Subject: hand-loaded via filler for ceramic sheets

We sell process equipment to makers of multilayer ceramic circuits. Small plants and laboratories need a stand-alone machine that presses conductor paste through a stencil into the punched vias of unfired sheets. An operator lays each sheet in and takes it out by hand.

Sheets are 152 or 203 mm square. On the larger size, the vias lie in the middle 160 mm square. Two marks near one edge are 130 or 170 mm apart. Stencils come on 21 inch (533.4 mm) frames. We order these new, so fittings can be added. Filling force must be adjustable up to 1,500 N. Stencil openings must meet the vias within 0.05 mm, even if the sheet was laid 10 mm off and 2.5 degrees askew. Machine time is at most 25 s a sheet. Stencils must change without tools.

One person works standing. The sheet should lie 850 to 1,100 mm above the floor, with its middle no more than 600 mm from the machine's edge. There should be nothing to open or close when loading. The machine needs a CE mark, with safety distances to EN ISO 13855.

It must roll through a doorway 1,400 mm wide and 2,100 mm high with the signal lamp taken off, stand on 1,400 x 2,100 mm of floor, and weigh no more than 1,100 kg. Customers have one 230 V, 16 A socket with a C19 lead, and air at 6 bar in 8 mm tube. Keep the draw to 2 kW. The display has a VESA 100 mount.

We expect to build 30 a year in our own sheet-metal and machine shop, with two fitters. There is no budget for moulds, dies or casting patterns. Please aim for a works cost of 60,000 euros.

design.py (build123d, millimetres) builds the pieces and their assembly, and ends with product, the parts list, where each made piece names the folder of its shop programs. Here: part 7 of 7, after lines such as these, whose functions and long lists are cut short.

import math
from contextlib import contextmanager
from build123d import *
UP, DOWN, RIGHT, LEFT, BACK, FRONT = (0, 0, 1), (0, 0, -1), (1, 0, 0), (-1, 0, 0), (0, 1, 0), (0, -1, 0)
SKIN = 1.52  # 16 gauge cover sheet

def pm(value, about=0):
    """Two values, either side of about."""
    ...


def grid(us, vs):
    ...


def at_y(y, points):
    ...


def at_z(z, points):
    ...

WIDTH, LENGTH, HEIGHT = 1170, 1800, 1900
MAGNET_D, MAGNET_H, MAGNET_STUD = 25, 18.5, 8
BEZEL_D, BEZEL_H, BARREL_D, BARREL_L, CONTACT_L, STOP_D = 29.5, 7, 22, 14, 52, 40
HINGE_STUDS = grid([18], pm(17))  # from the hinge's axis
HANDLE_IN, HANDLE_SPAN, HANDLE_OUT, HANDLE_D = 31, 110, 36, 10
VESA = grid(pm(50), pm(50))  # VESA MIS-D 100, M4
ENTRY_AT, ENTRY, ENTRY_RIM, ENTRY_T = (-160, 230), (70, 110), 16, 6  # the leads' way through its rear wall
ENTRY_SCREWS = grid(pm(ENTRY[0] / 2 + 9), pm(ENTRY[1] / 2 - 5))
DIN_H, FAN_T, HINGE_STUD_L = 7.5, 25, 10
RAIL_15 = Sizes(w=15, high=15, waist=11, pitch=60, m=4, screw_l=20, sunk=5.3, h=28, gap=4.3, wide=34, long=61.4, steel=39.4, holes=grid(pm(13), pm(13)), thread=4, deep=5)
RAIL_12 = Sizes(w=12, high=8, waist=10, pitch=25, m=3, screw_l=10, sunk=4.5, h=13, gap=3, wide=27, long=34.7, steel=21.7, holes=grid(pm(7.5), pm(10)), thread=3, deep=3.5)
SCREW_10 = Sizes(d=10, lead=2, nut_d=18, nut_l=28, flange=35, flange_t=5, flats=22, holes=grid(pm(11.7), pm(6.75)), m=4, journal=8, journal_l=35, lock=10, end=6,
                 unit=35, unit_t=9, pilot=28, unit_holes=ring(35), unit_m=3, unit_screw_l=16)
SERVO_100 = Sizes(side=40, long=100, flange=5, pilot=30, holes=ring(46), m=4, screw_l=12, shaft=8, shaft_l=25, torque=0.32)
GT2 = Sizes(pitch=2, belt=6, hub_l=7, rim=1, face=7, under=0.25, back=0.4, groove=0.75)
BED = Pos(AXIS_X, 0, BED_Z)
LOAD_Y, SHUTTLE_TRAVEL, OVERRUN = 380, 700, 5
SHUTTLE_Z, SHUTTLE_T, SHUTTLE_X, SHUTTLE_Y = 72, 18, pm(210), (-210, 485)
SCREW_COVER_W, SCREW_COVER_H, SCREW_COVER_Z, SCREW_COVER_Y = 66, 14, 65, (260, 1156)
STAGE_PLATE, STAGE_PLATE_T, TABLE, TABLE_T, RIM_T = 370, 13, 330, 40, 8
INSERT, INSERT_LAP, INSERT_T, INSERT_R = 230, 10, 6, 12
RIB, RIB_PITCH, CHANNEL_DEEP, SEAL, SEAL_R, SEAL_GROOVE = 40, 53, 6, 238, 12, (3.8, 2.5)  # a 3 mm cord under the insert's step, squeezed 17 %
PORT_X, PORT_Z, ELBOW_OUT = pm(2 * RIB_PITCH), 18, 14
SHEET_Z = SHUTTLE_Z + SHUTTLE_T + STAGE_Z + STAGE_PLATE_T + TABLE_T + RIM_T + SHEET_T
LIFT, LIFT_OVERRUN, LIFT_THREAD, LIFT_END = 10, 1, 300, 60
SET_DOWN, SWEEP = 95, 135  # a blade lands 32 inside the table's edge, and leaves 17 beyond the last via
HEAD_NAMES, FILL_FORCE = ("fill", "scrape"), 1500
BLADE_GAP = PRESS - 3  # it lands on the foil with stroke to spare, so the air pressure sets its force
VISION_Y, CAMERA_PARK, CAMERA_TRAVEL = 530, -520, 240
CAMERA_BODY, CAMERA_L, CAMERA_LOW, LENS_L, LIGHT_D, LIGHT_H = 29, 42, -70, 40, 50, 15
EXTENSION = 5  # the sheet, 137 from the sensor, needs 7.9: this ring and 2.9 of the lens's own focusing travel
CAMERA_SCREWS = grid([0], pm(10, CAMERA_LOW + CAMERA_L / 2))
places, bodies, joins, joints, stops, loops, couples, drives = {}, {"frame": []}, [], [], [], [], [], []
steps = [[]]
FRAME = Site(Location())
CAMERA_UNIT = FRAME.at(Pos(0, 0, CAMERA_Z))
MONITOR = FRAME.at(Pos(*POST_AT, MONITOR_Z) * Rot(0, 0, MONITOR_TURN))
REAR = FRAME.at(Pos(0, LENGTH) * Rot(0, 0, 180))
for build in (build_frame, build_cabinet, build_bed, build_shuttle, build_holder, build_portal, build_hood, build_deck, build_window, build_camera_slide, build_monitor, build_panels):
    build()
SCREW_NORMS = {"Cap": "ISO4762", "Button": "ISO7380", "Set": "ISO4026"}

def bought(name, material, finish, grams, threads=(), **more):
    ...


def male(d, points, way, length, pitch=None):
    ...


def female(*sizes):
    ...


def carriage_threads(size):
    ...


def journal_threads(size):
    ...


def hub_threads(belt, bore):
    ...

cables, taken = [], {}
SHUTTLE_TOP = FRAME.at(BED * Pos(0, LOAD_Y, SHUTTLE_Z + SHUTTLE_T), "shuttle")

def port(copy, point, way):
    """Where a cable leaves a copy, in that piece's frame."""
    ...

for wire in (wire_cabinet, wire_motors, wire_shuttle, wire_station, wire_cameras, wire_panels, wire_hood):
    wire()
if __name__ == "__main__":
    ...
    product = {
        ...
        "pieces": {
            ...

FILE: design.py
            "Panel pin": bought("locating pin 8 x 11 with M5 stud and hexagon socket", "steel", "zinc steel", 5, male(5, [(0, 0, 0)], DOWN, MAGNET_STUD)),
            "Cable entry": bought("split cable entry frame with foam lips, for a cut-out 70 x 110, IP20", "PA6", "black plastic", 50, female(4, at_z(0, ENTRY_SCREWS), UP, ENTRY_T)),
            "Cable bush": bought("cable bush for a 32 mm hole, 25 long", "PA6", "black plastic", 5),
            "Chain end": bought("energy chain 40 x 25, bend radius 55, 600 long, with two end brackets", "PA6-GF30", "black plastic", 190),
            "Cover standoff": bought("hexagon standoff M4 x 65, male and female", "steel", "zinc steel", 21, male(4, [(0, 0, 0)], DOWN, 7) + female(4, [(0, 0, SCREW_COVER_Z)], DOWN, 9)),
            "Flange nut M5": bought("serrated flange nut M5, class 8, zinc plated, DIN 6923", "steel", "zinc steel", 1.8, female(5, [(0, 0, 0)], UP, 5)),
            "Handle": bought("bow handle 10 x 110, M5", "stainless steel 304", "chrome", 95, female(5, at_y(0, grid([0], pm(HANDLE_SPAN / 2))), FRONT, 11)),
            "Door leaf": bought("stud hinge 68 x 55 with stop at 110 degrees", "zinc", "black paint", 70, male(5, at_y(0, HINGE_STUDS), BACK, HINGE_STUD_L)),
            "Fixed leaf": bought("stud hinge 68 x 55 with stop at 110 degrees", "zinc", "black paint", 85, male(5, at_y(0, [(-u, v) for u, v in HINGE_STUDS]), BACK, HINGE_STUD_L)),
            "Tower base": bought("signal tower 58, three LED tiers, 24 V 6 W", "aluminium", "aluminium", 330),
            "Green lamp": bought("signal tower 58, three LED tiers, 24 V 6 W", "PC", "#2f9a48 plastic", 70),
            "Amber lamp": bought("signal tower 58, three LED tiers, 24 V 6 W", "PC", "#e8853a plastic", 70),
            "Red lamp": bought("signal tower 58, three LED tiers, 24 V 6 W", "PC", "#c0281e plastic", 70),
            "Tower cap": bought("signal tower 58, three LED tiers, 24 V 6 W", "ABS", "light grey plastic", 15),
            "Grommet": bought("rubber grommet for a 30 mm hole, 30 x 24, 1.5 mm panel", "rubber", "black rubber", 4, flexible=True),
            "Start bezel": bought("push button 22 mm, momentary, raised, lit 24 V", "zinc", "chrome", 25, male(BARREL_D, [(0, 0, 0)], DOWN, BARREL_L, 1.5)),
            "Start cap": bought("push button 22 mm, momentary, raised, lit 24 V", "PC", "#12a05a plastic", 6),
            "Contact block": bought("two-pole switch contact block 230 V 20 A, shrouded screw terminals IP20, with M22 mounting nut", "PA6", "grey plastic", 40, female(BARREL_D, [(0, 0, -SKIN)], DOWN, BARREL_L - SKIN, 1.5)),
            "Function bezel": bought("push button 22 mm, momentary, flush, lit 24 V", "zinc", "chrome", 25, male(BARREL_D, [(0, 0, 0)], DOWN, BARREL_L, 1.5)),
            "Function cap": bought("push button 22 mm, momentary, flush, lit 24 V", "PC", "white plastic", 6),
            "Stop bezel": bought("emergency stop button 22 mm, 40 mm head, twist release", "zinc", "chrome", 25, male(BARREL_D, [(0, 0, 0)], DOWN, BARREL_L, 1.5)),
            "Stop mushroom": bought("emergency stop button 22 mm, 40 mm head, twist release", "PC", "#c0281e plastic", 6),
            "Power bezel": bought("double push button 22 mm, on and off, with pilot lamp 24 V", "PA6", "dark grey plastic", 22, male(BARREL_D, [(0, 0, 0)], DOWN, BARREL_L, 1.5)),
            "On key": bought("double push button 22 mm, on and off, with pilot lamp 24 V", "PC", "#14602e plastic", 4),
            "Power lamp": bought("double push button 22 mm, on and off, with pilot lamp 24 V", "PC", "white plastic", 3),
            "Off key": bought("double push button 22 mm, on and off, with pilot lamp 24 V", "PC", "#c0281e plastic", 4),
            "Mouse pad": bought("self-adhesive mouse pad 160 x 156", "rubber", "black rubber", 45),
            "Mouse": bought("cordless optical mouse", "ABS", "black plastic", 90),
            "Camera rail": bought("profile rail and carriage 15, standard, 360 long, 11.4 kN", "steel", "steel", 520),
            "Camera carriage": bought("profile rail and carriage 15, standard, 360 long, 11.4 kN", "steel", "steel", 180, carriage_threads(RAIL_15)),
            "Camera screw": bought("ball screw and nut 10 x 2, thread 291 long", "steel", "steel", 193, journal_threads(SCREW_10)),
            "Camera nut": bought("ball screw and nut 10 x 2, thread 291 long", "steel", "steel", 49),
            "Bearing 626 inner": {"bought": "BEARING 626"},
            "Bearing 626 outer": {"bought": "BEARING 626"},
            "Circlip 6": bought("shaft circlip DIN 471 6 x 0.7, groove 5.7 x 0.8", "spring steel", "blackened steel", 0.14, flexible=True),
            "Camera pulley": bought("timing pulley GT2, 30 teeth, 6 mm belt, bore 6", "aluminium", "aluminium", 10, hub_threads(GT2, SCREW_10.end)),
            "Camera motor pulley": bought("timing pulley GT2, 30 teeth, 6 mm belt, bore 8", "aluminium", "aluminium", 10, hub_threads(GT2, SERVO_100.shaft)),
            "Camera belt": bought("timing belt round-tooth 2 mm, 6 wide, endless, 200 long, 100 teeth", "rubber", "black rubber", 2, flexible=True),
            "Camera box": bought("camera and light cable hub 24 V", "PBT-GF30", "black plastic", 30),
            "Spacing rail": bought("profile rail and carriage miniature 12, standard, 225 long, 2.84 kN", "steel", "steel", 146),
            "Spacing carriage": bought("profile rail and carriage miniature 12, standard, 225 long, 2.84 kN", "steel", "steel", 34, carriage_threads(RAIL_12)),
            "Camera": bought("industrial camera 5 megapixel, C-mount, 24 V 3 W", "aluminium", "aluminium", 70, female(25.4, [(0, 0, 0)], UP, 6, 0.794) + female(3, [(-CAMERA_BODY / 2, y, z - CAMERA_LOW) for y, z in CAMERA_SCREWS], RIGHT, 5)),
            "Extension ring": bought("C-mount extension ring 5 mm", "aluminium", "black paint", 4, male(25.4, [(0, 0, 0)], UP, 4, 0.794) + female(25.4, [(0, 0, -EXTENSION)], UP, 4.4, 0.794)),
            "Lens": bought("C-mount lens 25 mm, focusing from 150 mm, with locked focus ring", "aluminium", "black paint", 45, male(25.4, [(0, 0, 0)], UP, 4, 0.794) + female(25.5, [(0, 0, -LENS_L)], UP, 5, 0.5)),
            "Ring light": bought("LED ring light 50, 24 V 2 W, M25.5", "aluminium", "black paint", 40, male(25.5, [(0, 0, 0)], UP, 4, 0.5)),
            "Thumb screw": bought("knurled thumb screw M4 x 25, with collar, head 16 x 9.5", "steel", "blackened steel", 10, male(4, [(0, 0, 0)], DOWN, 25)),
            "Monitor": bought("19 inch monitor, 230 V 20 W, VESA 100", "ABS", "black plastic", 2100, female(4, at_z(0, VESA), UP, 9)),
            "Screen": bought("19 inch monitor, 230 V 20 W, VESA 100", "glass", "white plastic", 900),
            "Pot magnet": bought("ferrite pot magnet 25 with M5 stud, 30 N", "steel", "zinc steel", 60, male(5, [(0, 0, 0)], DOWN, MAGNET_STUD)),
            "Pull": bought("snap-in flush pull 118 x 48, with finger lip", "ABS", "black plastic", 24),
            "Panel standoff": bought("hexagon standoff M5 x 18.5, male and female", "steel", "zinc steel", 8, male(5, [(0, 0, 0)], DOWN, 9) + female(5, [(0, 0, MAGNET_H)], DOWN, 11)),
            "Fan": bought("axial fan 120 x 25, 24 V 4 W", "PBT-GF30", "black plastic", 110),
            "Impeller": bought("axial fan 120 x 25, 24 V 4 W", "PBT-GF30", "black plastic", 50),
            "Isolator plate": bought("lockable mains isolator 230 V 20 A, 22 mm hole", "PA6", "yellow plastic", 45, male(BARREL_D, [(0, 0, 0)], DOWN, BARREL_L, 1.5)),
            "Isolator knob": bought("lockable mains isolator 230 V 20 A, 22 mm hole", "PA6", "#c0281e plastic", 15),
            "Air inlet": bought("push-in bulkhead fitting M20 for 8 mm tube", "brass", "nickel", 60, male(20, [(0, 0, 0)], DOWN, 14, 1.5)),
            "Lock nut M20": {"bought": "ISO4035 M20x1.5"},
            "Mains inlet": bought("appliance inlet IEC 60320 C20, 250 V 16 A, with shrouded terminals IP20", "PA6", "black plastic", 18),
            "Nut M3": {"bought": "ISO4032 M3"},
            **{name: {"bought": f"{SCREW_NORMS[name.split()[0]]} {name.split()[2]}"} for name in places if " screw M" in name},
        },
        "bodies": bodies,
        "joins": joins,
        "joints": joints,
        "stops": stops,
        "loops": loops,
        "couples": couples,
        "drives": drives,
        "tools": [{"on": "Porous insert-1", "at": FRAME.at(BED).point((0, LOAD_Y, SHEET_Z)), "payload_kg": 10}],
        "bends": [[f"Blade-{k}", "Stencil foil-1"] for k in (1, 2)],  # the polyurethane edge gives about 1 mm under the full force
        # Supply: 230 V 16 A through inlet, isolator, breaker and filter; air at 6 bar through the service unit.
        # Drive rail: 230 V, 10 A with all motors at their rating, through two contactors in series and the terminal strip to seven drives.
        #   Large drives 1 to 3 (8.5 to 14 A peak): shuttle, lift, stroke. Small drives 1 to 4 (3 A peak): U, V, W, camera.
        #   Each motor has a power and an encoder cable; for U, V and W these are one hybrid cable as far as the shuttle's junction box.
        #   Breaker, filter, contactors, power supply and drives lie under the drive cover, which only a tool takes off.
        # Control rail: 24 V 8.8 A from the power supply to controller, safety relay, computer, both regulators, the output board and,
        #   from drive to drive, their control supply, so that bus and encoders stay alive without mains.
        #   The board fuses (3 A) and switches the two-wire loads: tower, fans and ioniser.
        #   The controller commands each valve and regulator by its own bus cable; shut valves hold heads and clamps when the air is dumped.
        # Inputs of the controller: function buttons, eleven proximity switches, eight switches of the clamps, load cells and four switches
        #   of the presses through the head box, linear scale and vacuum switch through the junction box. Cameras and ring lights:
        #   computer, through the camera box.
        # Safety relay, inputs: stop button, on and off button, both start buttons, and the coded switches of six doors and five panels.
        #   Outputs, all on the plus side: safe torque off of the seven drives (two channels, from drive to drive), the lift's brake,
        #   the valves' coils, the dump valve and both contactors.
        #   Nothing moves unless both start buttons are held, through the whole cycle. Letting one go shuts the valves, has the drives
        #   brake, and 0.1 s later takes their torque away and applies the brake; mains stays on, and the cycle can go on from there.
        #   Stop button, doors and panels do the same, and also drop the contactors and dump the air.
        # Earth: from the inlet to the earth bar, which bonds its own backplate and cover, and from there a lead each to frame, air backplate, bed,
        #   shuttle, hood, deck, console and six panels. Holder, bridge and camera arm carry 24 V at most, the doors nothing electric.
        "cables": cables,
        "order": steps[0],
        "show": [
            {"move": {"shuttle": VISION_Y - LOAD_Y, "camera": 190}, "seconds": 0.7},
            {"move": {"U": 12, "V": -10, "W": -12}, "seconds": 0.3},
            {"move": {"U": 7, "V": 7, "W": 7}, "seconds": 0.3},
            {"move": {"U": 0, "V": 0, "W": 0, "camera": 0}, "seconds": 0.4},
            {"move": {"shuttle": SHUTTLE_TRAVEL, "stroke": -SET_DOWN}, "seconds": 1},
            {"move": {"lift": -LIFT}, "seconds": 0.3},
            {"move": {"fill press": BLADE_GAP + 1}, "seconds": 0.3},
            {"move": {"stroke": SWEEP}, "seconds": 0.8},
            {"move": {"fill press": 0}, "seconds": 0.2},
            {"move": {"stroke": SET_DOWN, "scrape press": BLADE_GAP}, "seconds": 0.3},
            {"move": {"stroke": -SWEEP}, "seconds": 0.8},
            {"move": {"scrape press": 0}, "seconds": 0.2},
            {"move": {"lift": 0}, "seconds": 0.3},
            {"move": {"shuttle": 0, "stroke": 0}, "seconds": 1},
        ],
        "carries": [{"on": ["Porous insert-1"], "newtons": FILL_FORCE}],
        "spec": {
            "size": [WIDTH + 2 * HANDLE_OUT, LENGTH + HANDLE_OUT, None],
            "grams": 900000,
            "volts": 230,
            "watts": 2000,
            "mates": [["Monitor plate-1", "VESA 100"]],
            "flows": [{"of": "air", "bar": 0.8, "bore": 5, "in": SHUTTLE_TOP.point((0, 0, SHEET_Z - SHUTTLE_Z - SHUTTLE_T - RIM_T - INSERT_T - CHANNEL_DEEP / 2)),
                       "out": port("Elbow-1", (0, -12, ELBOW_OUT), FRONT)[1]}],  # the table's vacuum, 0.8 bar below the room's
            "loads": [{"on": "Blade holder-1", "newtons": FILL_FORCE, "way": list(UP)}],
        },
    }
